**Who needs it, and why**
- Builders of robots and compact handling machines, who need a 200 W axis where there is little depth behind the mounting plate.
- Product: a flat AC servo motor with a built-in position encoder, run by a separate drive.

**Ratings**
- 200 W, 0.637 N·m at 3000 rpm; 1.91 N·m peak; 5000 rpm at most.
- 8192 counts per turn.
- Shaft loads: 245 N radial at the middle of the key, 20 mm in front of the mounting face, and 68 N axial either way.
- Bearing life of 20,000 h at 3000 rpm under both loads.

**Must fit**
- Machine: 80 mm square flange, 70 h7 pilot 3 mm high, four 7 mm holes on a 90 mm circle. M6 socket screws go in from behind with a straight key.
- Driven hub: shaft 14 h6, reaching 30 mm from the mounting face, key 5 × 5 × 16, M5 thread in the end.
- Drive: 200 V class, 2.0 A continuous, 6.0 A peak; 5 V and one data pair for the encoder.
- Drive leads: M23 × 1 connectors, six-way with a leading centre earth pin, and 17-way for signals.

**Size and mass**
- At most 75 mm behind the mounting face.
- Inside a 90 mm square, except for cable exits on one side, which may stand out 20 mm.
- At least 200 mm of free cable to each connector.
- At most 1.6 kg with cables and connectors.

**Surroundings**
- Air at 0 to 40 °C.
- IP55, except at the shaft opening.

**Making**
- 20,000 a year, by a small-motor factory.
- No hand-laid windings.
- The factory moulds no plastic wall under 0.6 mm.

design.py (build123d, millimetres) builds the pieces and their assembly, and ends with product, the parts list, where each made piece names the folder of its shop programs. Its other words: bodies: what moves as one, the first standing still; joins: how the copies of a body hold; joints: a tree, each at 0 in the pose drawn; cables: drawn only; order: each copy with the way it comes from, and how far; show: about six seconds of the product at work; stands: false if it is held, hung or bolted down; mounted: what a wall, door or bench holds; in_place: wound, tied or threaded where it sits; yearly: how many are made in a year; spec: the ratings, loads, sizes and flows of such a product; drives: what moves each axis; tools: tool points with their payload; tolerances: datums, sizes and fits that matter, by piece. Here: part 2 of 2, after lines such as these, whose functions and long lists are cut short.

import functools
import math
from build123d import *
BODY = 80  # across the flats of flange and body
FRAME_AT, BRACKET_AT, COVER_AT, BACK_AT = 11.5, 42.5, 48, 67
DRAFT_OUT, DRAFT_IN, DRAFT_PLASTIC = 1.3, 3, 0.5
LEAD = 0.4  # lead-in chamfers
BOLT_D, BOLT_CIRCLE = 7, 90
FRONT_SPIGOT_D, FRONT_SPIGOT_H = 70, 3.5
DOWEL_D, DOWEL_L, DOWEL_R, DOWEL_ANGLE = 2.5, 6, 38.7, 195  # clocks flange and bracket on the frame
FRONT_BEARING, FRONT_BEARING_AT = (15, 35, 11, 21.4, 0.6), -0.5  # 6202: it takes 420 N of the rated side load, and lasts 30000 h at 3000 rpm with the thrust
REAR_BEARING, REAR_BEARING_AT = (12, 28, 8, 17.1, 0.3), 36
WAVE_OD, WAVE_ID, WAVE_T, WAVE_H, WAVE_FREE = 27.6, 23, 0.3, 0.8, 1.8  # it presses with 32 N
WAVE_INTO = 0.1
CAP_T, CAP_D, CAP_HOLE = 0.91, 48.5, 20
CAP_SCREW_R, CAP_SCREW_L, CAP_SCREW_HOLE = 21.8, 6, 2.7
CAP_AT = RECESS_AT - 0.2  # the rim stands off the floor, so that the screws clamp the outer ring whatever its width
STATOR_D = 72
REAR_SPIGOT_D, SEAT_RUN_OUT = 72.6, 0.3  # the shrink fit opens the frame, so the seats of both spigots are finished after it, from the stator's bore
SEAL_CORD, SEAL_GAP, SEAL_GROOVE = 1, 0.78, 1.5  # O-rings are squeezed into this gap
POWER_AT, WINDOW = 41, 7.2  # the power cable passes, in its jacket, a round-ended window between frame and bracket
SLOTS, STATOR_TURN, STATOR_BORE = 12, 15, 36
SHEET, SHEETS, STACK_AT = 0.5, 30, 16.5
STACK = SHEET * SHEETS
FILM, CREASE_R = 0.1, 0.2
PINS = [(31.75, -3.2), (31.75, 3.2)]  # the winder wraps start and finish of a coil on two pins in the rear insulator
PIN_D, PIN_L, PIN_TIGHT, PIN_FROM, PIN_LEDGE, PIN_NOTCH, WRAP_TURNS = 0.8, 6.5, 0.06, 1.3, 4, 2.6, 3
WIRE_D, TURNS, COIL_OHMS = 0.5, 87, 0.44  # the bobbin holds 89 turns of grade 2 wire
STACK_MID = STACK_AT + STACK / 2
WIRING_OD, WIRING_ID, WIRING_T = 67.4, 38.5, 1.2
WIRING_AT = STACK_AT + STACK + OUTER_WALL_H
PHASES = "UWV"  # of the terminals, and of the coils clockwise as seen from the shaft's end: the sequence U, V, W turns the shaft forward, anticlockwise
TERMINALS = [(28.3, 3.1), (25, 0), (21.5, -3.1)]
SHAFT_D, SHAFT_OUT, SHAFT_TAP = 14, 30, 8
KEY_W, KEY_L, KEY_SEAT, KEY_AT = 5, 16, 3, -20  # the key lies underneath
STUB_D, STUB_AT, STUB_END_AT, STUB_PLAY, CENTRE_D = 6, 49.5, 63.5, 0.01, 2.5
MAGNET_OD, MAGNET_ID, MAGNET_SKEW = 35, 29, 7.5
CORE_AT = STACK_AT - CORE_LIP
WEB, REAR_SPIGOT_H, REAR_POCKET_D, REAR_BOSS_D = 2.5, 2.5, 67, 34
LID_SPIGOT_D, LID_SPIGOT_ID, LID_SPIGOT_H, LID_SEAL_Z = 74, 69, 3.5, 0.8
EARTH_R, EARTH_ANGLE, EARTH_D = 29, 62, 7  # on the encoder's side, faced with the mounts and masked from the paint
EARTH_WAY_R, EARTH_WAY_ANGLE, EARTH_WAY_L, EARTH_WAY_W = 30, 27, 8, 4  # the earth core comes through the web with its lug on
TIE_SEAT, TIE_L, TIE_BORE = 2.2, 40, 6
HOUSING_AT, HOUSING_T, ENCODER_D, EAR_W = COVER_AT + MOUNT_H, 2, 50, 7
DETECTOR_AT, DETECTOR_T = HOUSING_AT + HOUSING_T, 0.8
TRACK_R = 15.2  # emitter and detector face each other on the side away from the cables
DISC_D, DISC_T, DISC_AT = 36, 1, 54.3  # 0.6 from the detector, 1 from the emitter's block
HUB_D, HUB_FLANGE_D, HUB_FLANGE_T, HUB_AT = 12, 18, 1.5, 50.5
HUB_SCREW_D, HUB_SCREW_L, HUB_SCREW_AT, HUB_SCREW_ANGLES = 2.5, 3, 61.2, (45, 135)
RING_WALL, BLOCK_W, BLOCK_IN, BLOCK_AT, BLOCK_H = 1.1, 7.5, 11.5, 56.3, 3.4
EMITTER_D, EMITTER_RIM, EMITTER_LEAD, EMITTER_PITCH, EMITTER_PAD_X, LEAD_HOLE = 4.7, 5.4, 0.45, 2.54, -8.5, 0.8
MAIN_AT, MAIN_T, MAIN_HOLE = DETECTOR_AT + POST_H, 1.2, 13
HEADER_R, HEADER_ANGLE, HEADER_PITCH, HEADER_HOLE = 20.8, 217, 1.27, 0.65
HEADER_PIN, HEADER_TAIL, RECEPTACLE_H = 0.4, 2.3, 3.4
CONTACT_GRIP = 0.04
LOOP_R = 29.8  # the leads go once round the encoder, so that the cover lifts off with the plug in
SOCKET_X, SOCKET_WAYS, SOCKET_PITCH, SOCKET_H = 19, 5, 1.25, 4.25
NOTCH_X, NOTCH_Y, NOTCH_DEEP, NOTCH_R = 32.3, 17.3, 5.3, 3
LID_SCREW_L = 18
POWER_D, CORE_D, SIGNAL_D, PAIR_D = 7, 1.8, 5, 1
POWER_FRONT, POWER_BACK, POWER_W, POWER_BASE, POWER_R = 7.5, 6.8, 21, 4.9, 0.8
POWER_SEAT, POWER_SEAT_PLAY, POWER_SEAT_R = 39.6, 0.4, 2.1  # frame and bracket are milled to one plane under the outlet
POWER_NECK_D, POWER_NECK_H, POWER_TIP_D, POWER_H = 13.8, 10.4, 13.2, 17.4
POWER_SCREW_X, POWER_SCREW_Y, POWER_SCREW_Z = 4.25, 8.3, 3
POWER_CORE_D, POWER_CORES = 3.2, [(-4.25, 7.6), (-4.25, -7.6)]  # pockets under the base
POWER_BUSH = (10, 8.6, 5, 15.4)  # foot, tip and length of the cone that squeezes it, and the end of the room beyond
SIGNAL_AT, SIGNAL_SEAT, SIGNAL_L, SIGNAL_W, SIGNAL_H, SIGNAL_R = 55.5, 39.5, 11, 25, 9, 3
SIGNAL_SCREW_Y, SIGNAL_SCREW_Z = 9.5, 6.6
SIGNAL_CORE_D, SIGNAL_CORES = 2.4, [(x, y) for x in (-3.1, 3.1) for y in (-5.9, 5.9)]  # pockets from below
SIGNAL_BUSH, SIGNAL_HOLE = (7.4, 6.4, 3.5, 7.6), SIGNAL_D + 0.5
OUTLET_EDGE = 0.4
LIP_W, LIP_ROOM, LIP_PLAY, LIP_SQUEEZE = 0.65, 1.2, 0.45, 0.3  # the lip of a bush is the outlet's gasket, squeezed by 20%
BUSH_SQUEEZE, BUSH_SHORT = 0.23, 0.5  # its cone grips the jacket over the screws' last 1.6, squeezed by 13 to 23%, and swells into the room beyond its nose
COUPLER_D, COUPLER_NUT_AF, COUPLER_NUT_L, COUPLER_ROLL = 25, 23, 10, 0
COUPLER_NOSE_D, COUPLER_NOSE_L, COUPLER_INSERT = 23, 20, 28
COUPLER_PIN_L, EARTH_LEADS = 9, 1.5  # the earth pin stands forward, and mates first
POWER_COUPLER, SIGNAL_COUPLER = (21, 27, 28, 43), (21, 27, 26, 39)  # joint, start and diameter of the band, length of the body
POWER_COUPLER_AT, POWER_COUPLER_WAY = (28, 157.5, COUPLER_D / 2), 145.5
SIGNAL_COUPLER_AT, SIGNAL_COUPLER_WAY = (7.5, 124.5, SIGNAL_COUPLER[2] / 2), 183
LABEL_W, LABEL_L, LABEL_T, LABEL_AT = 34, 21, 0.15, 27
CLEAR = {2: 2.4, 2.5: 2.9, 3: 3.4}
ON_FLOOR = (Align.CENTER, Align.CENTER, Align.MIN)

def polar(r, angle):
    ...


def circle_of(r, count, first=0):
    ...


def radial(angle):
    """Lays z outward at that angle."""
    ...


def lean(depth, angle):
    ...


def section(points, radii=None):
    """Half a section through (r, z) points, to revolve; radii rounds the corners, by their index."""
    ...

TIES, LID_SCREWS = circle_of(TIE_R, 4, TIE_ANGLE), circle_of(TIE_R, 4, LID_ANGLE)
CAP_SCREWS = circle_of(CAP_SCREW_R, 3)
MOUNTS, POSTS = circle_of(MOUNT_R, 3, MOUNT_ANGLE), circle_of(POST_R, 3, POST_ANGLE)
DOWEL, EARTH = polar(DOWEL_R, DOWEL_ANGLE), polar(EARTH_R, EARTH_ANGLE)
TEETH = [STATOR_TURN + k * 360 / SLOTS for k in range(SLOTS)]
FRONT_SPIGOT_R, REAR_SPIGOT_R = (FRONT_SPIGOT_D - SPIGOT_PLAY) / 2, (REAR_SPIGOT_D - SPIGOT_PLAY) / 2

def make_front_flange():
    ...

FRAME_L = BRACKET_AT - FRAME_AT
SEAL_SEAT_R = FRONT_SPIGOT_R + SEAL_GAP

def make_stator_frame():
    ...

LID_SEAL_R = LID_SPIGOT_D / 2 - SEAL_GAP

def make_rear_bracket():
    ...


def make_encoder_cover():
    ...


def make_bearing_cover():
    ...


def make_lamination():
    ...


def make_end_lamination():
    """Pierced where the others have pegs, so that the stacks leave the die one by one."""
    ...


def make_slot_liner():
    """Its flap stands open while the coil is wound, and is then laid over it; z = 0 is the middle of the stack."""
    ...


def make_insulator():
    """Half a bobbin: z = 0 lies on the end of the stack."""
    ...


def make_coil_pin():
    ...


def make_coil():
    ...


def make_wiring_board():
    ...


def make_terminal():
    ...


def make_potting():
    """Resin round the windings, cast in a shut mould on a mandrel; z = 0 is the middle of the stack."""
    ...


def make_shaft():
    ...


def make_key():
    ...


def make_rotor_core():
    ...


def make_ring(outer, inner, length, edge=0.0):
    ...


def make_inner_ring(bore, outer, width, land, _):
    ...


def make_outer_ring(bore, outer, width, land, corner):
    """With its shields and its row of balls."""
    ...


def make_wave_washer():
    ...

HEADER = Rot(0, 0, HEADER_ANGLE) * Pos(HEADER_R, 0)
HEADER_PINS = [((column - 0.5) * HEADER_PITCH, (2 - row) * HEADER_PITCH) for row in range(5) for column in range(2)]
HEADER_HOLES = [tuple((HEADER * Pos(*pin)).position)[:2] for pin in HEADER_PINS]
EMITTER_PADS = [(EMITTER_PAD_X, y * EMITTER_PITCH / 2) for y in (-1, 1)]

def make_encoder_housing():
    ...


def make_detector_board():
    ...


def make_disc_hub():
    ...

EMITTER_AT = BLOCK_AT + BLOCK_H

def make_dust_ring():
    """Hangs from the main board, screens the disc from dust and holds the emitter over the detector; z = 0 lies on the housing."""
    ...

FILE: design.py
def make_emitter():
    """TO-46 can with a lens toward -z; its rim lies on z = 0 and its leads are bent over into the main board."""
    reach, down = EMITTER_PAD_X + TRACK_R, MAIN_AT - 0.6 - EMITTER_AT
    with BuildPart() as emitter:
        revolve(section([(0, -BLOCK_H + 0.1), (EMITTER_D / 2, -BLOCK_H + 0.1), (EMITTER_D / 2, 0), (EMITTER_RIM / 2, 0), (EMITTER_RIM / 2, 0.3), (0, 0.3)], {1: 1.2}), Axis.Z)
        for _, y in EMITTER_PADS:
            with BuildLine() as lead:
                FilletPolyline((0, y, 0), (0, y, 1.6), (reach, y, 1.6), (reach, y, down), radius=0.8)
            with BuildSketch():
                with Locations((0, y)):
                    Circle(EMITTER_LEAD / 2)
            sweep(path=lead.line)
    return emitter.part


def make_main_board():
    with BuildPart() as board:
        with BuildSketch():
            Circle(ENCODER_D / 2)
            Circle(MAIN_HOLE / 2, mode=Mode.SUBTRACT)
            with Locations((0.2 - BLOCK_IN, 0)):
                RectangleRounded(ENCODER_D / 2, BLOCK_W + 0.4, 1, align=(Align.MAX, Align.CENTER), mode=Mode.SUBTRACT)
            for places, d in (POSTS, CLEAR[2]), (HEADER_HOLES, HEADER_HOLE), (EMITTER_PADS, LEAD_HOLE):
                with Locations(*places):
                    Circle(d / 2, mode=Mode.SUBTRACT)
        extrude(amount=MAIN_T)
    return board.part


def make_header():
    """z = 0 lies on the detector board."""
    with BuildPart() as header:
        Box(3.4, 5 * HEADER_PITCH, 1, align=ON_FLOOR)
        with Locations(*[(*pin, -HEADER_TAIL) for pin in HEADER_PINS]):
            Box(HEADER_PIN, HEADER_PIN, HEADER_TAIL + 4, align=ON_FLOOR)
    return header.part


def make_receptacle():
    """Hangs under the main board, which lies on z = 0, and slides on to the header."""
    with BuildPart() as receptacle:
        with Locations((0, 0, -RECEPTACLE_H)):
            Box(3, 5 * HEADER_PITCH + 0.4, RECEPTACLE_H, align=ON_FLOOR)
            with Locations(*HEADER_PINS):
                Box(HEADER_PIN - CONTACT_GRIP, HEADER_PIN - CONTACT_GRIP, RECEPTACLE_H - 0.3, align=ON_FLOOR, mode=Mode.SUBTRACT)
        with Locations(*HEADER_PINS):
            Box(HEADER_PIN, HEADER_PIN / 2, HEADER_TAIL, align=ON_FLOOR)
    return receptacle.part


SOCKET_W = (SOCKET_WAYS - 1) * SOCKET_PITCH + 4.5
WAYS = [(k - (SOCKET_WAYS - 1) / 2) * SOCKET_PITCH for k in range(SOCKET_WAYS)]


def make_socket():
    """Side entry toward +x; a groove in its roof keys the plug."""
    with BuildPart() as socket:
        with Locations((0.425, 0, 0)):
            Box(4.05, SOCKET_W, SOCKET_H, align=ON_FLOOR)
        with Locations((1.2, 0, 0.6)):
            Box(3.2, SOCKET_W - 2.4, 2.6, align=ON_FLOOR, mode=Mode.SUBTRACT)
            Box(3.2, 2.2, 3.2, align=ON_FLOOR, mode=Mode.SUBTRACT)
        with Locations(*[(-2, y, 0) for y in WAYS]):
            Box(0.9, 0.25, 0.3, align=ON_FLOOR)
    return socket.part


def make_plug():
    with BuildPart() as plug:
        with Locations((2.4, 0, 0.6)):
            Box(5.6, SOCKET_W - 2.4 + CONTACT_GRIP, 2.6, align=ON_FLOOR)
            Box(5.6, 2.2, 3.2, align=ON_FLOOR)
    return plug.part


# Cable outlets; z = 0 lies on the motor, x runs toward its rear

def bush_room(cable, foot, tip, cone, length, top):
    lip, end = foot / 2 + LIP_W + LIP_PLAY, tip / 2 - lean(length - cone - LIP_ROOM, DRAFT_PLASTIC)
    return section([(0, 0), (lip + 0.03, 0), (lip, LIP_ROOM), (foot / 2, LIP_ROOM), (tip / 2, LIP_ROOM + cone), (end, length), (cable / 2 + 0.2, length), (cable / 2 + 0.4, top), (0, top)],
                   {2: 0.15, 5: 0.3})


def make_power_outlet():
    with BuildPart() as outlet:
        with BuildSketch():
            with Locations(((POWER_BACK - POWER_FRONT) / 2, 0)):
                RectangleRounded(POWER_FRONT + POWER_BACK, POWER_W, POWER_R)
        extrude(amount=POWER_BASE, taper=2 * DRAFT_PLASTIC)
        fillet(outlet.edges().group_by(Axis.Z)[-1], OUTLET_EDGE)
        neck, tip = POWER_NECK_D / 2, POWER_TIP_D / 2
        revolve(section([(0, 0), (neck, 0), (neck - 0.15, POWER_NECK_H), (tip + 0.05, POWER_NECK_H + 0.6), (tip - 0.05, POWER_H), (0, POWER_H)], {4: 2}), Axis.Z)
        fillet(outlet.edges(Select.NEW).group_by(Axis.Z)[-1], OUTLET_EDGE)
        revolve(bush_room(POWER_D, *POWER_BUSH, POWER_H), Axis.Z, mode=Mode.SUBTRACT)
        with BuildSketch(Plane.XY.offset(POWER_SCREW_Z)):
            with Locations((POWER_SCREW_X + 2, POWER_SCREW_Y + 2), (POWER_SCREW_X + 2, -POWER_SCREW_Y - 2)):
                RectangleRounded(8.3, 8.3, 2.15)
        extrude(amount=POWER_BASE - POWER_SCREW_Z, mode=Mode.SUBTRACT)
        with Locations((POWER_SCREW_X, POWER_SCREW_Y), (POWER_SCREW_X, -POWER_SCREW_Y)):
            Hole(CLEAR[2] / 2 - 0.1)
        with BuildSketch():
            with Locations(*POWER_CORES):
                Circle(POWER_CORE_D / 2)
        extrude(amount=POWER_BASE - 1.6, taper=2 * DRAFT_PLASTIC, mode=Mode.SUBTRACT)
        fillet(outlet.edges(Select.LAST).group_by(Axis.Z)[-1], OUTLET_EDGE)
    return outlet.part


def make_encoder_outlet():
    with BuildPart() as outlet:
        with BuildSketch():
            RectangleRounded(SIGNAL_L, SIGNAL_W, SIGNAL_R)
        extrude(amount=SIGNAL_H, taper=DRAFT_PLASTIC)
        fillet(outlet.edges().group_by(Axis.Z)[-1], OUTLET_EDGE)
        revolve(bush_room(SIGNAL_D, *SIGNAL_BUSH, SIGNAL_H), Axis.Z, mode=Mode.SUBTRACT)
        with BuildSketch(Plane.XY.offset(SIGNAL_SCREW_Z)):
            with GridLocations(0, 2 * SIGNAL_SCREW_Y + 4, 1, 2):
                SlotCenterToCenter(4, 5.6, rotation=90)
        extrude(amount=SIGNAL_H - SIGNAL_SCREW_Z, taper=-2 * DRAFT_PLASTIC, mode=Mode.SUBTRACT)
        floors = outlet.edges().filter_by(Plane.XY).filter_by_position(Axis.Z, SIGNAL_SCREW_Z - 0.1, SIGNAL_SCREW_Z + 0.1)
        fillet(floors.filter_by_position(Axis.Y, 0.5 - SIGNAL_W / 2, SIGNAL_W / 2 - 0.5), 0.3)
        with BuildSketch():
            with GridLocations(0, 2 * SIGNAL_SCREW_Y, 1, 2):
                Circle(CLEAR[2.5] / 2 + 0.06)
        extrude(amount=SIGNAL_SCREW_Z, taper=DRAFT_PLASTIC, mode=Mode.SUBTRACT)
        with BuildSketch():
            with Locations(*SIGNAL_CORES):
                Circle(SIGNAL_CORE_D / 2)
        extrude(amount=SIGNAL_SCREW_Z, taper=DRAFT_PLASTIC, mode=Mode.SUBTRACT)
        fillet(outlet.edges(Select.LAST).group_by(Axis.Z)[-1], OUTLET_EDGE)
    return outlet.part


def make_bush(cable, foot, tip, cone, _):
    """As moulded; its nose is chamfered to lead it into the outlet."""
    lip, top = LIP_ROOM + LIP_SQUEEZE, LIP_ROOM + cone - BUSH_SHORT
    root, nose = [(foot + (tip - foot) * (z - LIP_ROOM) / cone) / 2 + BUSH_SQUEEZE for z in (lip, top - LEAD)]
    with BuildPart() as bush:
        revolve(section([(cable / 2, 0), (foot / 2 + LIP_W, 0), (foot / 2 + LIP_W, lip), (root, lip), (nose, top - LEAD), (nose - LEAD, top), (cable / 2, top)]), Axis.Z)
    return bush.part


def make_power_bush():
    return make_bush(POWER_D, *POWER_BUSH)


def make_encoder_bush():
    return make_bush(SIGNAL_D, *SIGNAL_BUSH)


def make_label():
    with BuildPart() as label:
        with BuildSketch():
            RectangleRounded(LABEL_W, LABEL_L, 1.5)
        extrude(amount=LABEL_T)
    return label.part


# Couplers; z = 0 is the face that the cable enters

def hexagon(across, z):
    """What spanner flats take off a round body."""
    with BuildSketch(Plane.XY.offset(z)) as flats:
        Circle(COUPLER_D)
        RegularPolygon(across / 2, 6, major_radius=False, rotation=COUPLER_ROLL, mode=Mode.SUBTRACT)
    return flats.sketch


def coupler_section(cable, joint, band_from, band_d, length):
    """Gland nut, joint and band of a coupler's body."""
    r, band, nose = COUPLER_D / 2, band_d / 2, COUPLER_NOSE_D / 2
    return section([(cable / 2, 3), (5, 3), (5, 0), (r - 1, 0), (r, 6), (r, joint - 0.3), (r - 0.3, joint), (r, joint + 0.3), (r, band_from), (band, band_from + 0.8),
                    (band, length - 1), (r, length), (nose, length), (nose, COUPLER_INSERT), (r - 4, COUPLER_INSERT), (r - 4, COUPLER_NUT_L), (cable / 2, COUPLER_NUT_L)], {3: 2})


def make_power_coupler_body():
    joint, band_from, band_d, length = POWER_COUPLER
    with BuildPart() as body:
        revolve(coupler_section(POWER_D, *POWER_COUPLER), Axis.Z)
        extrude(hexagon(COUPLER_NUT_AF, 0), amount=COUPLER_NUT_L, mode=Mode.SUBTRACT)
        extrude(hexagon(COUPLER_D + 0.02, band_from), amount=length - band_from, mode=Mode.SUBTRACT)
    return body.part


def make_encoder_coupler_body():
    with BuildPart() as body:
        revolve(coupler_section(SIGNAL_D, *SIGNAL_COUPLER), Axis.Z)
    return body.part


def make_coupler_nose(start, pins, pin_d, middle_leads=0):
    """The threaded shell with its keyed insert and pins."""
    r, end = COUPLER_NOSE_D / 2, start + COUPLER_NOSE_L
    floor = end - 13
    with BuildPart() as nose:
        revolve(section([(0, COUPLER_INSERT), (r, COUPLER_INSERT), (r, start + 1), (r - 0.7, start + 1.5), (r - 0.7, start + 5), (r, start + 5.7),
                         (r, end - 0.7), (r - 0.7, end), (r - 1.6, end), (r - 1.6, floor), (0, floor)]), Axis.Z)
        with Locations(*[(*pin, floor) for pin in pins]):
            Cylinder(pin_d / 2, COUPLER_PIN_L, align=ON_FLOOR)
        with Locations((0, 0, floor)):
            Cylinder(pin_d / 2, COUPLER_PIN_L + middle_leads, align=ON_FLOOR)
        with Locations((0, r - 1.8, floor)):
            Box(2, 1.6, 10, align=ON_FLOOR)
    return nose.part


# Small standard parts

def make_pan_screw(d, length, head, height):
    with BuildPart() as screw:
        revolve(section([(0, -length), (0.38 * d, -length), (d / 2, 0.12 * d - length), (d / 2, 0), (head / 2, 0), (head / 2, height), (0, height)], {5: 0.55 * height}), Axis.Z)
        with BuildSketch(Plane.XY.offset(height)):
            Rectangle(0.55 * head, 0.14 * head)
            Rectangle(0.14 * head, 0.55 * head)
        extrude(amount=-0.6 * height, mode=Mode.SUBTRACT)
    return screw.part


PAN_HEAD = {2: (4, 1.6), 2.2: (4.2, 1.83), 2.5: (5, 2.1), 3: (5.6, 2.4)}


def pan(d, length):
    return make_pan_screw(d, length, *PAN_HEAD[d])


def make_tie_screw():
    with BuildPart() as screw:
        revolve(section([(0, -TIE_L), (1.15, -TIE_L), (1.5, 0.35 - TIE_L), (1.5, 0), (2.75, 0), (2.75, 2.7), (2.5, 3), (0, 3)]), Axis.Z)
        with BuildSketch(Plane.XY.offset(3)):
            RegularPolygon(1.25, 6, major_radius=False)
        extrude(amount=-1.6, mode=Mode.SUBTRACT)
    return screw.part


def make_hub_screw():
    r = HUB_SCREW_D / 2
    with BuildPart() as screw:
        revolve(section([(0, -HUB_SCREW_L), (r - 0.3, -HUB_SCREW_L), (r, 0.3 - HUB_SCREW_L), (r, 0), (0, 0)]), Axis.Z)
        with BuildSketch():
            RegularPolygon(0.65, 6, major_radius=False)
        extrude(amount=-1.2, mode=Mode.SUBTRACT)
    return screw.part


def make_dowel():
    with BuildPart() as dowel:
        Cylinder(DOWEL_D / 2, DOWEL_L, align=ON_FLOOR)
        chamfer(dowel.edges().filter_by(GeomType.CIRCLE), 0.2)
    return dowel.part


def make_o_ring(radius):
    with BuildPart() as ring:
        Torus(radius, SEAL_CORD / 2)
    return ring.part


LUG_T, LUG_BARREL, LUG_L = 0.75, 3.3, 9
LOCK_OD, LOCK_B, LOCK_T = 6.2, 1.3, 0.8  # DIN 127 B, pressed flat; 1.6 high when free


def make_lock_washer():
    with BuildPart() as washer:
        Cylinder(LOCK_OD / 2, LOCK_T, align=ON_FLOOR)
        Hole(LOCK_OD / 2 - LOCK_B)
        with Locations(Location((LOCK_OD / 2, 0, LOCK_T / 2), (30, 0, 0))):
            Box(LOCK_OD / 2, 0.25, 4 * LOCK_T, mode=Mode.SUBTRACT)
    return washer.part


def make_earth_lug():
    with BuildPart() as lug:
        with BuildSketch():
            Circle(2.85)
            Rectangle(4.8, 2.8, align=(Align.MIN, Align.CENTER))
            Circle(1.6, mode=Mode.SUBTRACT)
        extrude(amount=LUG_T)
        with BuildSketch(Plane.YZ.offset(4.2)):
            with Locations((0, LUG_BARREL / 2)):
                Circle(LUG_BARREL / 2)
                Circle(CORE_D / 2, mode=Mode.SUBTRACT)
        extrude(amount=LUG_L - 4.2)
    return lug.part


# Places

MOTOR = Location((0, 0, BODY / 2), (-90, 0, 0))
FORWARD = Rot(180, 0, 0)
LUG_WAY = EARTH_ANGLE - 95


def at(station, place=(0, 0), turn=0):
    return MOTOR * Pos(*place, station) * Rot(0, 0, turn)


def on_side(x, station):
    """A place on the cable side, with z outward and x toward the rear."""
    return Location(Plane((x, station, BODY / 2), (0, 1, 0), (1, 0, 0)))


def lying(place, way):
    return Location(Plane(place, (*polar(1, way + 90), 0), (*polar(1, way), 0)))


def point(x, y, station):
    return [round(v, 2) for v in (x, station, BODY / 2 - y)]


if __name__ == "__main__":
    lamination, end_lamination, insulator, coil = make_lamination(), make_end_lamination(), make_insulator(), make_coil()
    slot_liner, coil_pin, terminal, hub_screw = make_slot_liner(), make_coil_pin(), make_terminal(), make_hub_screw()
    magnet, dowel, tie_screw = make_ring(MAGNET_OD, MAGNET_ID, STACK / 2, 0.2), make_dowel(), make_tie_screw()
    cap_screw, lid_screw, housing_screw, board_screw = pan(2.5, CAP_SCREW_L), pan(3, LID_SCREW_L), pan(2.5, 6), pan(2.2, 6.5)
    power_screw, signal_screw = pan(2, 6), pan(2.5, 10)
    power_side, signal_side = on_side(POWER_SEAT, POWER_AT), on_side(SIGNAL_SEAT, SIGNAL_AT)
    power_end, signal_end = lying(POWER_COUPLER_AT, POWER_COUPLER_WAY), lying(SIGNAL_COUPLER_AT, SIGNAL_COUPLER_WAY)
    assembly = Compound(children=[
        at(0) * make_front_flange(),  # Front flange-1
        at(FRAME_AT) * make_stator_frame(),  # Stator frame-1
        at(BRACKET_AT) * make_rear_bracket(),  # Rear bracket-1
        at(COVER_AT) * make_encoder_cover(),  # Encoder cover-1
        at(CAP_AT) * make_bearing_cover(),  # Bearing cover-1
        *[at(CAP_AT - CAP_T, place) * FORWARD * cap_screw for place in CAP_SCREWS],  # Bearing cover screw
        *[at(BRACKET_AT + TIE_SEAT, place) * tie_screw for place in TIES],  # Tie screw
        *[at(BACK_AT - NOTCH_DEEP, place) * lid_screw for place in LID_SCREWS],  # Cover screw
        *[at(joint - DOWEL_L / 2, DOWEL) * dowel for joint in (FRAME_AT, BRACKET_AT)],  # Dowel
        at(FRAME_AT + SEAL_GROOVE / 2) * make_o_ring(SEAL_SEAT_R - SEAL_GAP / 2),  # Front seal-1
        at(COVER_AT + LID_SEAL_Z + SEAL_GROOVE / 2) * make_o_ring(LID_SEAL_R + SEAL_GAP / 2),  # Cover seal-1
        *[at(STACK_AT + k * SHEET, turn=a) * lamination for a in TEETH for k in range(SHEETS - 1)],  # Lamination
        *[at(STACK_AT + STACK - SHEET, turn=a) * end_lamination for a in TEETH],  # End lamination
        *[at(STACK_MID, turn=a) * side * slot_liner for a in TEETH for side in (Rot(), FORWARD)],  # Slot liner
        *[end * insulator for a in TEETH for end in (at(STACK_AT, turn=a) * FORWARD, at(STACK_AT + STACK, turn=a))],  # Insulator
        *[at(STACK_AT + STACK + PIN_FROM, turn=a) * Pos(*pin) * coil_pin for a in TEETH for pin in PINS],  # Coil pin
        *[at(STACK_MID, turn=a) * coil for a in TEETH],  # Coil
        at(WIRING_AT) * make_wiring_board(),  # Wiring board-1
        *[at(WIRING_AT + WIRING_T, place) * terminal for place in TERMINALS],  # Phase terminal
        at(STACK_MID) * make_potting(),  # Potting-1
        at(HOUSING_AT, EARTH, LUG_WAY) * make_earth_lug(),  # Earth lug-1
        at(HOUSING_AT + LUG_T, EARTH, LUG_WAY) * make_lock_washer(),  # Earth washer-1
        at(HOUSING_AT + LUG_T + LOCK_T, EARTH) * pan(3, 6),  # Earth screw-1
        at(0) * make_shaft(),  # Shaft-1
        MOTOR * Location(Plane((0, SHAFT_D / 2 - KEY_SEAT, KEY_AT), (0, 0, 1), (0, 1, 0))) * make_key(),  # Key-1
        at(CORE_AT) * make_rotor_core(),  # Rotor core-1
        *[at(STACK_AT + k * STACK / 2, turn=k * MAGNET_SKEW) * magnet for k in range(2)],  # Ring magnet
        at(FRONT_BEARING_AT) * make_inner_ring(*FRONT_BEARING),  # Front bearing inner ring-1
        at(FRONT_BEARING_AT) * make_outer_ring(*FRONT_BEARING),  # Front bearing outer ring-1
        at(REAR_BEARING_AT) * make_inner_ring(*REAR_BEARING),  # Rear bearing inner ring-1
        at(REAR_BEARING_AT) * make_outer_ring(*REAR_BEARING),  # Rear bearing outer ring-1
        at(REAR_BEARING_AT + REAR_BEARING[2] - WAVE_INTO) * make_wave_washer(),  # Wave washer-1
        at(HOUSING_AT) * make_encoder_housing(),  # Encoder housing-1
        *[at(DETECTOR_AT, place) * housing_screw for place in MOUNTS],  # Housing screw
        at(DETECTOR_AT) * make_detector_board(),  # Detector board-1
        at(DETECTOR_AT + DETECTOR_T) * HEADER * make_header(),  # Board header-1
        at(HUB_AT) * make_disc_hub(),  # Disc hub-1
        at(DISC_AT) * make_ring(DISC_D, HUB_D, DISC_T),  # Code disc-1
        *[at(HUB_SCREW_AT) * radial(a) * Pos(0, 0, (STUB_D - STUB_PLAY) / 2 + HUB_SCREW_L) * hub_screw for a in HUB_SCREW_ANGLES],  # Hub screw
        at(DETECTOR_AT) * make_dust_ring(),  # Dust ring-1
        at(EMITTER_AT, (-TRACK_R, 0)) * make_emitter(),  # Emitter-1
        at(MAIN_AT) * make_main_board(),  # Main board-1
        at(MAIN_AT) * HEADER * make_receptacle(),  # Board receptacle-1
        *[at(MAIN_AT + MAIN_T, place) * board_screw for place in POSTS],  # Board screw
        at(MAIN_AT + MAIN_T, (SOCKET_X, 0)) * make_socket(),  # Encoder socket-1
        at(MAIN_AT + MAIN_T, (SOCKET_X, 0)) * make_plug(),  # Encoder plug-1
        power_side * make_power_outlet(),  # Power outlet-1
        power_side * make_power_bush(),  # Power bush-1
        *[power_side * Pos(POWER_SCREW_X, y, POWER_SCREW_Z) * power_screw for y in (-POWER_SCREW_Y, POWER_SCREW_Y)],  # Power outlet screw
        signal_side * make_encoder_outlet(),  # Encoder outlet-1
        signal_side * make_encoder_bush(),  # Encoder bush-1
        *[signal_side * Pos(0, y, SIGNAL_SCREW_Z) * signal_screw for y in (-SIGNAL_SCREW_Y, SIGNAL_SCREW_Y)],  # Encoder outlet screw
        power_end * make_power_coupler_body(),  # Power coupler body-1
        power_end * make_coupler_nose(POWER_COUPLER[-1], circle_of(5.5, 5, -90), 2, EARTH_LEADS),  # Power coupler nose-1
        signal_end * make_encoder_coupler_body(),  # Encoder coupler body-1
        signal_end * make_coupler_nose(SIGNAL_COUPLER[-1], circle_of(3.4, 5, -90) + circle_of(6.8, 11, -90), 1),  # Encoder coupler nose-1
        Pos(0, LABEL_AT, BODY) * make_label(),  # Label-1
    ])


def copies(name, count):
    return [f"{name}-{k + 1}" for k in range(count)]


def made(folder, material, finish, **more):
    return {"folder": folder, "material": material, "finish": finish, **more}


def bought(name, material, finish, grams, **more):
    return {"bought": name, "material": material, "finish": finish, "grams": grams, **more}


def cable(d, finish, *through):
    return {"d": d, "finish": finish, "through": [["stator", list(place), list(way)] for place, way in through]}


def lead(d, finish, points, first, last):
    """A cable through points, which leaves each in the direction from the one before to the one after."""
    ways = [first, *[[round(v, 3) for v in (Vector(b) - Vector(a)).normalized()] for a, b in zip(points, points[2:])], last]
    return cable(d, finish, *zip(points, ways))


def into(place, way, depth):
    return [round(p + v, 1) for p, v in zip(place, (*polar(depth, way), 0))]


def heading(way):
    return [round(v, 3) for v in (*polar(1, way), 0)]


def climbing(way, slope):
    """A direction in the motor: toward that angle, and by slope toward the rear."""
    flat, rise = polar(1, slope)
    x, y = polar(flat, way)
    return [round(v, 3) for v in (x, rise, -y)]


def service_loop(y):
    """One turn of the lead that enters the plug at y, rising from the outlet to the plug."""
    r = LOOP_R + 0.85 * y
    bend = (r ** 2 - PLUG_END ** 2 - y ** 2) / (2 * (r - y))  # the last bend is tangent to the turn and to the plug
    turn = [(polar(r, a), SIGNAL_AT + (PLUG_AT - SIGNAL_AT) * a / 360, a) for a in LOOP]
    turn += [((PLUG_END + polar(bend, a)[0], y - bend + polar(bend, a)[1]), PLUG_AT, a) for a in (-12, 39)]
    return [(point(*place, station), [heading(a + 90)[0], 0, -heading(a + 90)[1]]) for place, station, a in turn]


REAR, FRONT, SIDE, INWARD, UP, DOWN = [0, 1, 0], [0, -1, 0], [1, 0, 0], [-1, 0, 0], [0, 0, 1], [0, 0, -1]
BLACK = "#1c1c1e paint"
STACKS = [[*[f"Lamination-{k * (SHEETS - 1) + i}" for i in range(1, SHEETS)], f"End lamination-{k + 1}"] for k in range(SLOTS)]
# The insert is the one that the drive's own lead has: pins 1 to 5 round an earth pin 6. The 5+PE insert, with earth in third place, doesn't mate with it
POWER_UNIT = "M23 coupler, 6 pins of 2 mm, middle pin 6 leading as earth, 300 V 20 A, IP67"
SIGNAL_UNIT = "M23 signal coupler, 17 pins, 125 V 7 A, IP67"
CORE_COLOURS = {"U": "red plastic", "V": "white plastic", "W": "blue plastic"}
POWER_RUN = [(57, 41, 40), (79.5, 40, 39.5), (104, 42, 35), (121.5, 51.5, 23.5), (126, 68.5, 11), (118.5, 89.5, 4), (100, 111, 4.5), (85.5, 123, 6), (67.5, 135, 9), (48, 146.5, 12)]
SIGNAL_RUN = [(48.5, 55.5, 40), (66, 55.5, 41.5), (92, 54.5, 42), (115, 61.5, 34.5), (124, 80, 21.5), (112.5, 102.5, 13.5), (90.5, 116, 11.5), (70, 123, 12.5), (50, 125.5, 13), (29, 125.5, 13)]
JACKET_END, SIGNAL_END, PLUG_END, PLUG_AT = STATOR_D / 2 + 0.5, STATOR_D / 2 - 0.5, SOCKET_X + 5.2, MAIN_AT + MAIN_T + 1.9
LOOP = [15, 60, 120, 180, 240, 300]
LUG_END, LUG_MOUTH = [[e + v for e, v in zip(EARTH, polar(reach, LUG_WAY))] for reach in (LUG_L - 4, LUG_L)]
LUG_AT, CORE_BEND = HOUSING_AT + LUG_BARREL / 2, 3.2 * CORE_D

EARTH_RUN = [*[(point(JACKET_END + polar(CORE_BEND, a)[0], CORE_BEND + polar(CORE_BEND, a)[1], POWER_AT + CORE_D + rise), climbing(a - 90, slope))
               for a, rise, slope in ((270, 0, 0), (225, 0.1, 2), (180, 0.5, 12))],
             (point(*polar(EARTH_WAY_R, EARTH_WAY_ANGLE), COVER_AT - WEB / 2), climbing(EARTH_WAY_ANGLE + 90, 48)),
             *[(point(*place, LUG_AT), climbing(LUG_WAY + 180, 0)) for place in (LUG_MOUTH, LUG_END)]]

product = {
    "name": "Flat AC servo motor, 200 W, 80 mm flange",
    "yearly": 20000,
    "pieces": {
        "Front flange": made("front_flange", "aluminium A380", BLACK),
        "Stator frame": made("stator_frame", "aluminium 6063-T6", BLACK),
        "Rear bracket": made("rear_bracket", "aluminium A380", BLACK),
        "Encoder cover": made("encoder_cover", "aluminium A380", BLACK),
        "Bearing cover": made("bearing_cover", "steel DC01", BLACK),
        "Lamination": made("lamination", "electrical steel M400-50A", "grey steel"),
        "End lamination": made("end_lamination", "electrical steel M400-50A", "grey steel"),
        "Insulator": made("insulator", "PBT-GF30 V0", "#e8e2cf plastic"),
        "Wiring board": made("wiring_board", "FR4", "green plastic"),
        "Shaft": made("shaft", "steel C45", "bright steel"),
        "Rotor core": made("rotor_core", "free-cutting steel 11SMnPb30", "bright steel"),
        "Encoder housing": made("encoder_housing", "PPS-GF40", "#4a3a2a plastic"),
        "Detector board": made("detector_board", "FR4", "green plastic"),
        "Disc hub": made("disc_hub", "aluminium 6061-T6", "aluminium"),
        "Dust ring": made("dust_ring", "PBT-GF30", "black plastic"),
        "Main board": made("main_board", "FR4", "green plastic"),
        "Power outlet": made("power_outlet", "PBT-GF30 V0", "black plastic"),
        "Encoder outlet": made("encoder_outlet", "PBT-GF30 V0", "black plastic"),
        "Power bush": made("power_bush", "rubber NBR", "black rubber"),
        "Encoder bush": made("encoder_bush", "rubber NBR", "black rubber"),
        "Label": made("label", "PET", "white plastic"),
        "Coil": bought(f"enamelled copper winding wire {WIRE_D}, grade 2, class F, {TURNS} turns, {COIL_OHMS} ohm", "copper", "copper", 8.9),
        "Slot liner": bought(f"slot insulation film {FILM}, PEN, class F, 10 kV, off the roll, cut and creased at the winder", "polyester", "white plastic", 0.06, flexible=True),
        "Coil pin": bought(f"knurled terminal pin {PIN_D} x {PIN_L}, tinned bronze, 8 A", "phosphor bronze", "tin", 0.03),
        "Potting": bought("epoxy potting resin, class F", "epoxy", "clear", 39),
        "Phase terminal": bought("turret solder terminal 2 x 3.5, tinned brass, 10 A", "brass", "tin", 0.09),
        "Ring magnet": bought("NdFeB ring magnet N38SH 35 x 29 x 7.5, 8 poles, nickel plated", "NdFeB", "nickel", 17),
        # Order 6202-2Z/C3 and 6001-2Z/C3 with polyurea grease: the tight seats and a warm shaft take up the normal clearance
        "Front bearing inner ring": {"bought": "BEARING 6202"},
        "Front bearing outer ring": {"bought": "BEARING 6202"},
        "Rear bearing inner ring": {"bought": "BEARING 6001"},
        "Rear bearing outer ring": {"bought": "BEARING 6001"},
        "Wave washer": bought(f"wave spring washer for bearing 6001, {WAVE_OD} x {WAVE_ID} x {WAVE_T}, {WAVE_FREE} free, 32 N at {WAVE_H}", "spring steel", "bright steel", 0.431, flexible=True),
        "Key": bought("parallel key DIN6885 A 5 x 5 x 16, steel C45", "steel C45", "bright steel", 2.93),
        "Code disc": bought("glass code disc 36 x 12 x 1, 2048 lines, index and 8-pole commutation tracks", "glass", "clear", 2.3),
        "Emitter": bought("infrared LED 850 nm with lens, TO-46, 50 mA", "steel", "gold", 0.3),
        "Board header": bought("male header 2 x 5, 1.27 mm pitch, 3 mm posts, 1 A", "brass", "gold", 0.12),
        "Board receptacle": bought("female header 2 x 5, 1.27 mm pitch, 3.4 mm high, 1 A", "phosphor bronze", "black plastic", 0.15),
        "Encoder socket": bought("JST GH socket SM05B-GHS-TB, 5 ways, 1 A", "PA6", "white plastic", 0.2),
        "Encoder plug": bought("JST GH plug GHR-05V-S, 5 ways, 1 A", "PA6", "white plastic", 0.1),
        "Earth lug": bought("bare crimp ring terminal M3, 0.5-1.5 mm2", "copper, tinned", "tin", 0.42),
        "Earth washer": bought("spring lock washer M3, DIN 127 B, 3.1 x 6.2 x 0.8", "zinc steel", "zinc steel", 0.114),
        "Power coupler body": bought(POWER_UNIT, "zinc", "black plastic", 62),
        "Power coupler nose": bought(POWER_UNIT, "brass", "nickel", 42),
        "Encoder coupler body": bought(SIGNAL_UNIT, "zinc", "black plastic", 58),
        "Encoder coupler nose": bought(SIGNAL_UNIT, "brass", "nickel", 36),
        "Front seal": {"bought": f"ORING {FRONT_SPIGOT_D}x{SEAL_CORD}"},
        "Cover seal": {"bought": f"ORING {LID_SPIGOT_D - 2 * SEAL_CORD}x{SEAL_CORD}"},
        "Dowel": {"bought": f"ISO2338 {DOWEL_D}x{DOWEL_L}"},
        "Tie screw": {"bought": f"ISO4762 M3x{TIE_L}"},
        "Cover screw": {"bought": f"ISO7045 M3x{LID_SCREW_L}", "finish": "blackened steel"},
        "Bearing cover screw": {"bought": f"ISO7045 M2.5x{CAP_SCREW_L}", "finish": "blackened steel"},
        "Earth screw": {"bought": "ISO7045 M3x6"},
        "Housing screw": {"bought": "ISO7045 M2.5x6"},
        "Board screw": {"bought": "TAPPING 2.2x6.5"},
        "Hub screw": {"bought": f"ISO4026 M{HUB_SCREW_D}x{HUB_SCREW_L}"},
        "Power outlet screw": {"bought": "ISO7045 M2x6", "finish": "blackened steel"},
        "Encoder outlet screw": {"bought": "ISO7045 M2.5x10", "finish": "nickel"},
    },
    "bodies": {
        "stator": ["Front flange-1"],
        "rotor": ["Shaft-1", "Key-1", "Rotor core-1", *copies("Ring magnet", 2), "Front bearing inner ring-1", "Rear bearing inner ring-1", "Disc hub-1", "Code disc-1", *copies("Hub screw", 2)],
    },
    "joints": [{"name": "shaft", "type": "hinge", "on": "stator", "moves": "rotor", "at": point(0, 0, 0), "axis": FRONT}],
    "drives": [{"joint": "shaft", "by": ["Coil-1", "Ring magnet-1"], "rated": 0.637, "peak": 1.91, "speed": 30000, "brake": False}],  # 5000 rpm at most
    "tools": [{"on": "Shaft-1", "at": point(0, 0, KEY_AT), "payload_kg": 25}],
    "joins": [
        *[[a, b, "press"] for stack in STACKS for a, b in zip(stack, stack[1:])],  # peg in pit
        # the torque passes from the closed ring of segments into the frame by the shrink fit; only the resin's bond is listed
        *[[stack[-1], "Potting-1", "glue"] for stack in STACKS],
        *[[f"Coil-{k + 1}", f"Insulator-{2 * k + end}", "tie"] for k in range(SLOTS) for end in (1, 2)],
        *[[f"Coil pin-{2 * k + end}", other, how] for k in range(SLOTS) for end in (1, 2) for other, how in ((f"Insulator-{2 * k + 2}", "press"), (f"Coil-{k + 1}", "solder"))],
        *[[name, "Wiring board-1", "solder"] for name in copies("Coil pin", 2 * SLOTS) + copies("Phase terminal", 3)],
        *[[name, "Potting-1", "glue"] for name in copies("Coil", SLOTS) + ["Stator frame-1"]],
        *[[name, "Stator frame-1", "press"] for name in copies("Dowel", 2)],
        *[[name, "Shaft-1", "press"] for name in ("Rotor core-1", "Key-1", "Front bearing inner ring-1", "Rear bearing inner ring-1")],
        *[[name, "Rotor core-1", "glue"] for name in copies("Ring magnet", 2)],
        ["Code disc-1", "Disc hub-1", "glue"],  # on the hub's flange only: 0.03 of elastic UV adhesive, with a modulus of 20 MPa at most
        ["Detector board-1", "Encoder housing-1", "glue"],
        ["Board header-1", "Detector board-1", "solder"],
        *[[name, "Main board-1", "solder"] for name in ("Board receptacle-1", "Emitter-1", "Encoder socket-1")],
        ["Dust ring-1", "Main board-1", "glue"],
        ["Board receptacle-1", "Board header-1", "press"],  # spring contacts, which pull apart by hand
        ["Encoder plug-1", "Encoder socket-1", "press"],  # the plug latches in its socket; the latch isn't drawn
        # a liquid gasket seals this joint and fills its seam under the power outlet; the tie screws hold it, and it comes apart
        ["Rear bracket-1", "Stator frame-1", "glue"],
        # medium-strength thread locker, which a driver undoes
        *[[name, "Disc hub-1", "glue"] for name in copies("Hub screw", 2)],
        *[[name, "Rear bracket-1", "glue"] for name in copies("Housing screw", 3)],
        *[[name, "Front flange-1", "glue"] for name in copies("Bearing cover screw", 3)],
        ["Label-1", "Stator frame-1", "glue"],
    ],
    # Supply, from the separate drive, which has the fuse and the overload trip, and whose stop circuit opens the mains contactor and shorts the windings:
    # - 200 V three-phase, 2.0 A rated and 6.0 A peak: power coupler pins 1, 2, 3, three cores of 0.5 mm2, terminals U, V, W, wiring board, coil pins, four coils a phase, star point
    # - earth: power coupler pin 6, green and yellow core, through the web of the rear bracket to a lug on a faced, unpainted boss, where it is screwed down and undone
    #   with the bracket in place; bare spigots, joint faces and screws take it to frame, flange and cover
    # - 5 V, 0.1 A at most: encoder coupler, plug and socket ways 3 and 4, main board; through a resistor to the emitter, and by receptacle and header to the detector board
    # - position, RS-485: past a TVS array at the socket, by ways 1 and 2 to the drive's encoder input; the shield is way 5
    "cables": [
        lead(POWER_D, "black rubber", [point(JACKET_END, 0, POWER_AT), *POWER_RUN, POWER_COUPLER_AT, into(POWER_COUPLER_AT, POWER_COUPLER_WAY, COUPLER_INSERT)], SIDE, heading(POWER_COUPLER_WAY)),
        lead(SIGNAL_D, "black rubber", [point(SIGNAL_END, 0, SIGNAL_AT), *SIGNAL_RUN, SIGNAL_COUPLER_AT, into(SIGNAL_COUPLER_AT, SIGNAL_COUPLER_WAY, COUPLER_INSERT)], SIDE, heading(SIGNAL_COUPLER_WAY)),
        *[cable(CORE_D, CORE_COLOURS[phase], (point(JACKET_END, y * 0.65, POWER_AT), INWARD), (point(x + 0.6, y, POWER_AT), INWARD))
          for (x, y), phase in zip(TERMINALS, PHASES)],
        cable(CORE_D, "green plastic", *EARTH_RUN),
        *[cable(PAIR_D, colour, (point(SIGNAL_END, y * 0.6, SIGNAL_AT + (-1) ** k * 0.5), INWARD), *service_loop(y), (point(PLUG_END, y, PLUG_AT), INWARD))
          for k, (y, colour) in enumerate(zip(WAYS, ("blue plastic", "white plastic", "red plastic", "black plastic", "tin")))],
    ],
    "order": [
        # the die presses each sheet on to the last as it blanks it, so a segment leaves the press as one stack
        *[{"group": f"segment {k + 1}", "steps": [
            {"put": [stack[0]]},
            *[{"put": [sheet], "from": REAR, "travel": 2} for sheet in stack[1:]],
            {"put": [f"Slot liner-{2 * k + 1}", f"Slot liner-{2 * k + 2}"], "from": REAR, "travel": 16},
            {"put": [f"Insulator-{2 * k + 1}"], "from": FRONT, "travel": 12},
            {"put": [f"Insulator-{2 * k + 2}"], "from": REAR, "travel": 12},
            {"put": [f"Coil pin-{2 * k + 1}", f"Coil pin-{2 * k + 2}"], "from": REAR, "travel": 6},
            {"put": [f"Coil-{k + 1}"], "in_place": "wound"},
        ]} for k, stack in enumerate(STACKS)],
        {"group": "wiring", "steps": [{"put": ["Wiring board-1"]}, {"put": copies("Phase terminal", 3), "from": REAR, "travel": 5}]},
        {"group": "stator", "steps": [
            {"put": ["@segment 1"]},
            *[{"put": [f"@segment {k + 1}"], "from": REAR, "travel": 35} for k in range(1, SLOTS)],
            {"put": ["@wiring"], "from": REAR, "travel": 8},
            {"put": ["Stator frame-1"], "from": FRONT, "travel": 40},
            {"put": ["Potting-1"], "in_place": "poured"},
            {"put": ["Dowel-1"], "from": FRONT, "travel": 8},
            {"put": ["Dowel-2"], "from": REAR, "travel": 8},
        ]},
        {"group": "rotor", "steps": [
            {"put": ["Shaft-1"]},
            {"put": ["Rotor core-1"], "from": REAR, "travel": 52},
            {"put": ["Ring magnet-1"], "from": REAR, "travel": 52},
            {"put": ["Ring magnet-2"], "from": REAR, "travel": 52},
            {"put": ["Rear bearing inner ring-1", "Rear bearing outer ring-1"], "from": REAR, "travel": 32},
        ]},
        {"group": "bracket", "steps": [{"put": ["Rear bracket-1"]}, {"put": ["Wave washer-1"], "from": FRONT, "travel": 12}]},
        {"group": "disc", "steps": [{"put": ["Disc hub-1"]}, {"put": ["Code disc-1"], "from": REAR, "travel": 12}]},
        {"group": "detector", "steps": [{"put": ["Detector board-1"]}, {"put": ["Board header-1"], "from": REAR, "travel": 5}]},
        {"group": "main board", "steps": [
            {"put": ["Main board-1"]},
            {"put": ["Encoder socket-1"], "from": REAR, "travel": 5},
            {"put": ["Board receptacle-1"], "from": FRONT, "travel": 5},
            {"put": ["Dust ring-1"], "from": FRONT, "travel": 8},
            {"put": ["Emitter-1"], "from": REAR, "travel": 8},
        ]},
        {"put": ["Front flange-1"]},
        {"put": ["Front bearing inner ring-1", "Front bearing outer ring-1"], "from": FRONT, "travel": 15},
        {"put": ["Bearing cover-1"], "from": FRONT, "travel": 8},
        {"put": copies("Bearing cover screw", 3), "from": FRONT, "travel": 12},
        {"put": ["@rotor"], "from": REAR, "travel": 50},
        {"put": ["Front seal-1"], "from": REAR, "travel": 58},
        # the stator comes with the phase cores soldered on; the earth core stands free, and the bracket goes down over it
        {"put": ["@stator"], "from": REAR, "travel": 62},
        {"put": ["@bracket"], "from": REAR, "travel": 32},
        {"put": copies("Tie screw", 4), "from": REAR, "travel": 62},
        {"put": ["Earth lug-1"], "from": REAR, "travel": 16},
        {"put": ["Earth washer-1"], "from": REAR, "travel": 16},
        {"put": ["Earth screw-1"], "from": REAR, "travel": 20},
        {"put": ["Power bush-1"], "from": SIDE, "travel": 5},
        {"put": ["Power outlet-1"], "from": SIDE, "travel": 20},
        {"put": copies("Power outlet screw", 2), "from": SIDE, "travel": 22},
        {"put": ["Encoder housing-1"], "from": REAR, "travel": 16},
        {"put": ["@detector"], "from": REAR, "travel": 16},
        {"put": ["@disc"], "from": REAR, "travel": 16},
        {"put": ["@main board"], "from": REAR, "travel": 16},
        {"put": copies("Board screw", 3), "from": REAR, "travel": 12},
        {"put": ["Encoder plug-1"], "from": SIDE, "travel": 8},
        # the encoder now runs: the housing is centred, and the hub is set for gap and zero
        {"put": copies("Housing screw", 3), "from": REAR, "travel": 20},
        *[{"put": [f"Hub screw-{k}"], "from": climbing(angle, 0), "travel": 22} for k, angle in enumerate(HUB_SCREW_ANGLES, 1)],
        {"put": ["Cover seal-1"], "from": REAR, "travel": 18},
        {"put": ["Encoder cover-1"], "from": REAR, "travel": 20},
        {"put": copies("Cover screw", 4), "from": REAR, "travel": 28},
        {"put": ["Encoder bush-1"], "from": SIDE, "travel": 20},
        {"put": ["Encoder outlet-1"], "from": SIDE, "travel": 20},
        {"put": copies("Encoder outlet screw", 2), "from": SIDE, "travel": 25},
        {"put": ["Power coupler body-1", "Power coupler nose-1"], "from": UP, "travel": 90},
        {"put": ["Encoder coupler body-1", "Encoder coupler nose-1"], "from": UP, "travel": 90},
        {"put": ["Key-1"], "from": DOWN, "travel": 8},
        {"put": ["Label-1"], "from": UP, "travel": 5},
    ],
    "show": [{"move": {"shaft": 90}, "seconds": 0.7}, {"move": {"shaft": 180}, "seconds": 0.7}, {"move": {"shaft": 1080}, "seconds": 2.3, "steady": True}, {"move": {"shaft": 0}, "seconds": 2.3}],
    # the fit of both spigots, H7/j6, as bands about the sizes as drawn
    "tolerances": {
        "Front flange": {"features": [{"at": [0, FRONT_SPIGOT_R, FRAME_AT + FRONT_SPIGOT_H / 2], "size": "js6"}]},
        "Stator frame": {"features": [{"at": [0, FRONT_SPIGOT_D / 2, (SEAL_GROOVE + FRONT_SPIGOT_H) / 2], "size": "JS7"},
                                      {"at": [0, REAR_SPIGOT_D / 2, FRAME_L - REAR_SPIGOT_H / 2], "size": "JS7"}]},
        "Rear bracket": {"features": [{"at": [0, REAR_SPIGOT_R, -REAR_SPIGOT_H / 2], "size": "js6"}]},
    },
    "stands": False,
    "mounted": ["Front flange-1"],
    "spec": {
        "grams": 1400, "volts": 200, "watts": 200,
        "ip": 55,  # but for the shaft opening, which has only the bearing's shields
        "mates": [["Front flange-1", f"PCD {BOLT_CIRCLE}"], ["Shaft-1", "M5"]],
        "loads": [{"on": "Shaft-1", "newtons": 245, "way": DOWN, "at": point(0, 0, KEY_AT)}, {"on": "Shaft-1", "newtons": 68, "way": REAR, "at": point(0, 0, -SHAFT_OUT)}],
    },
}
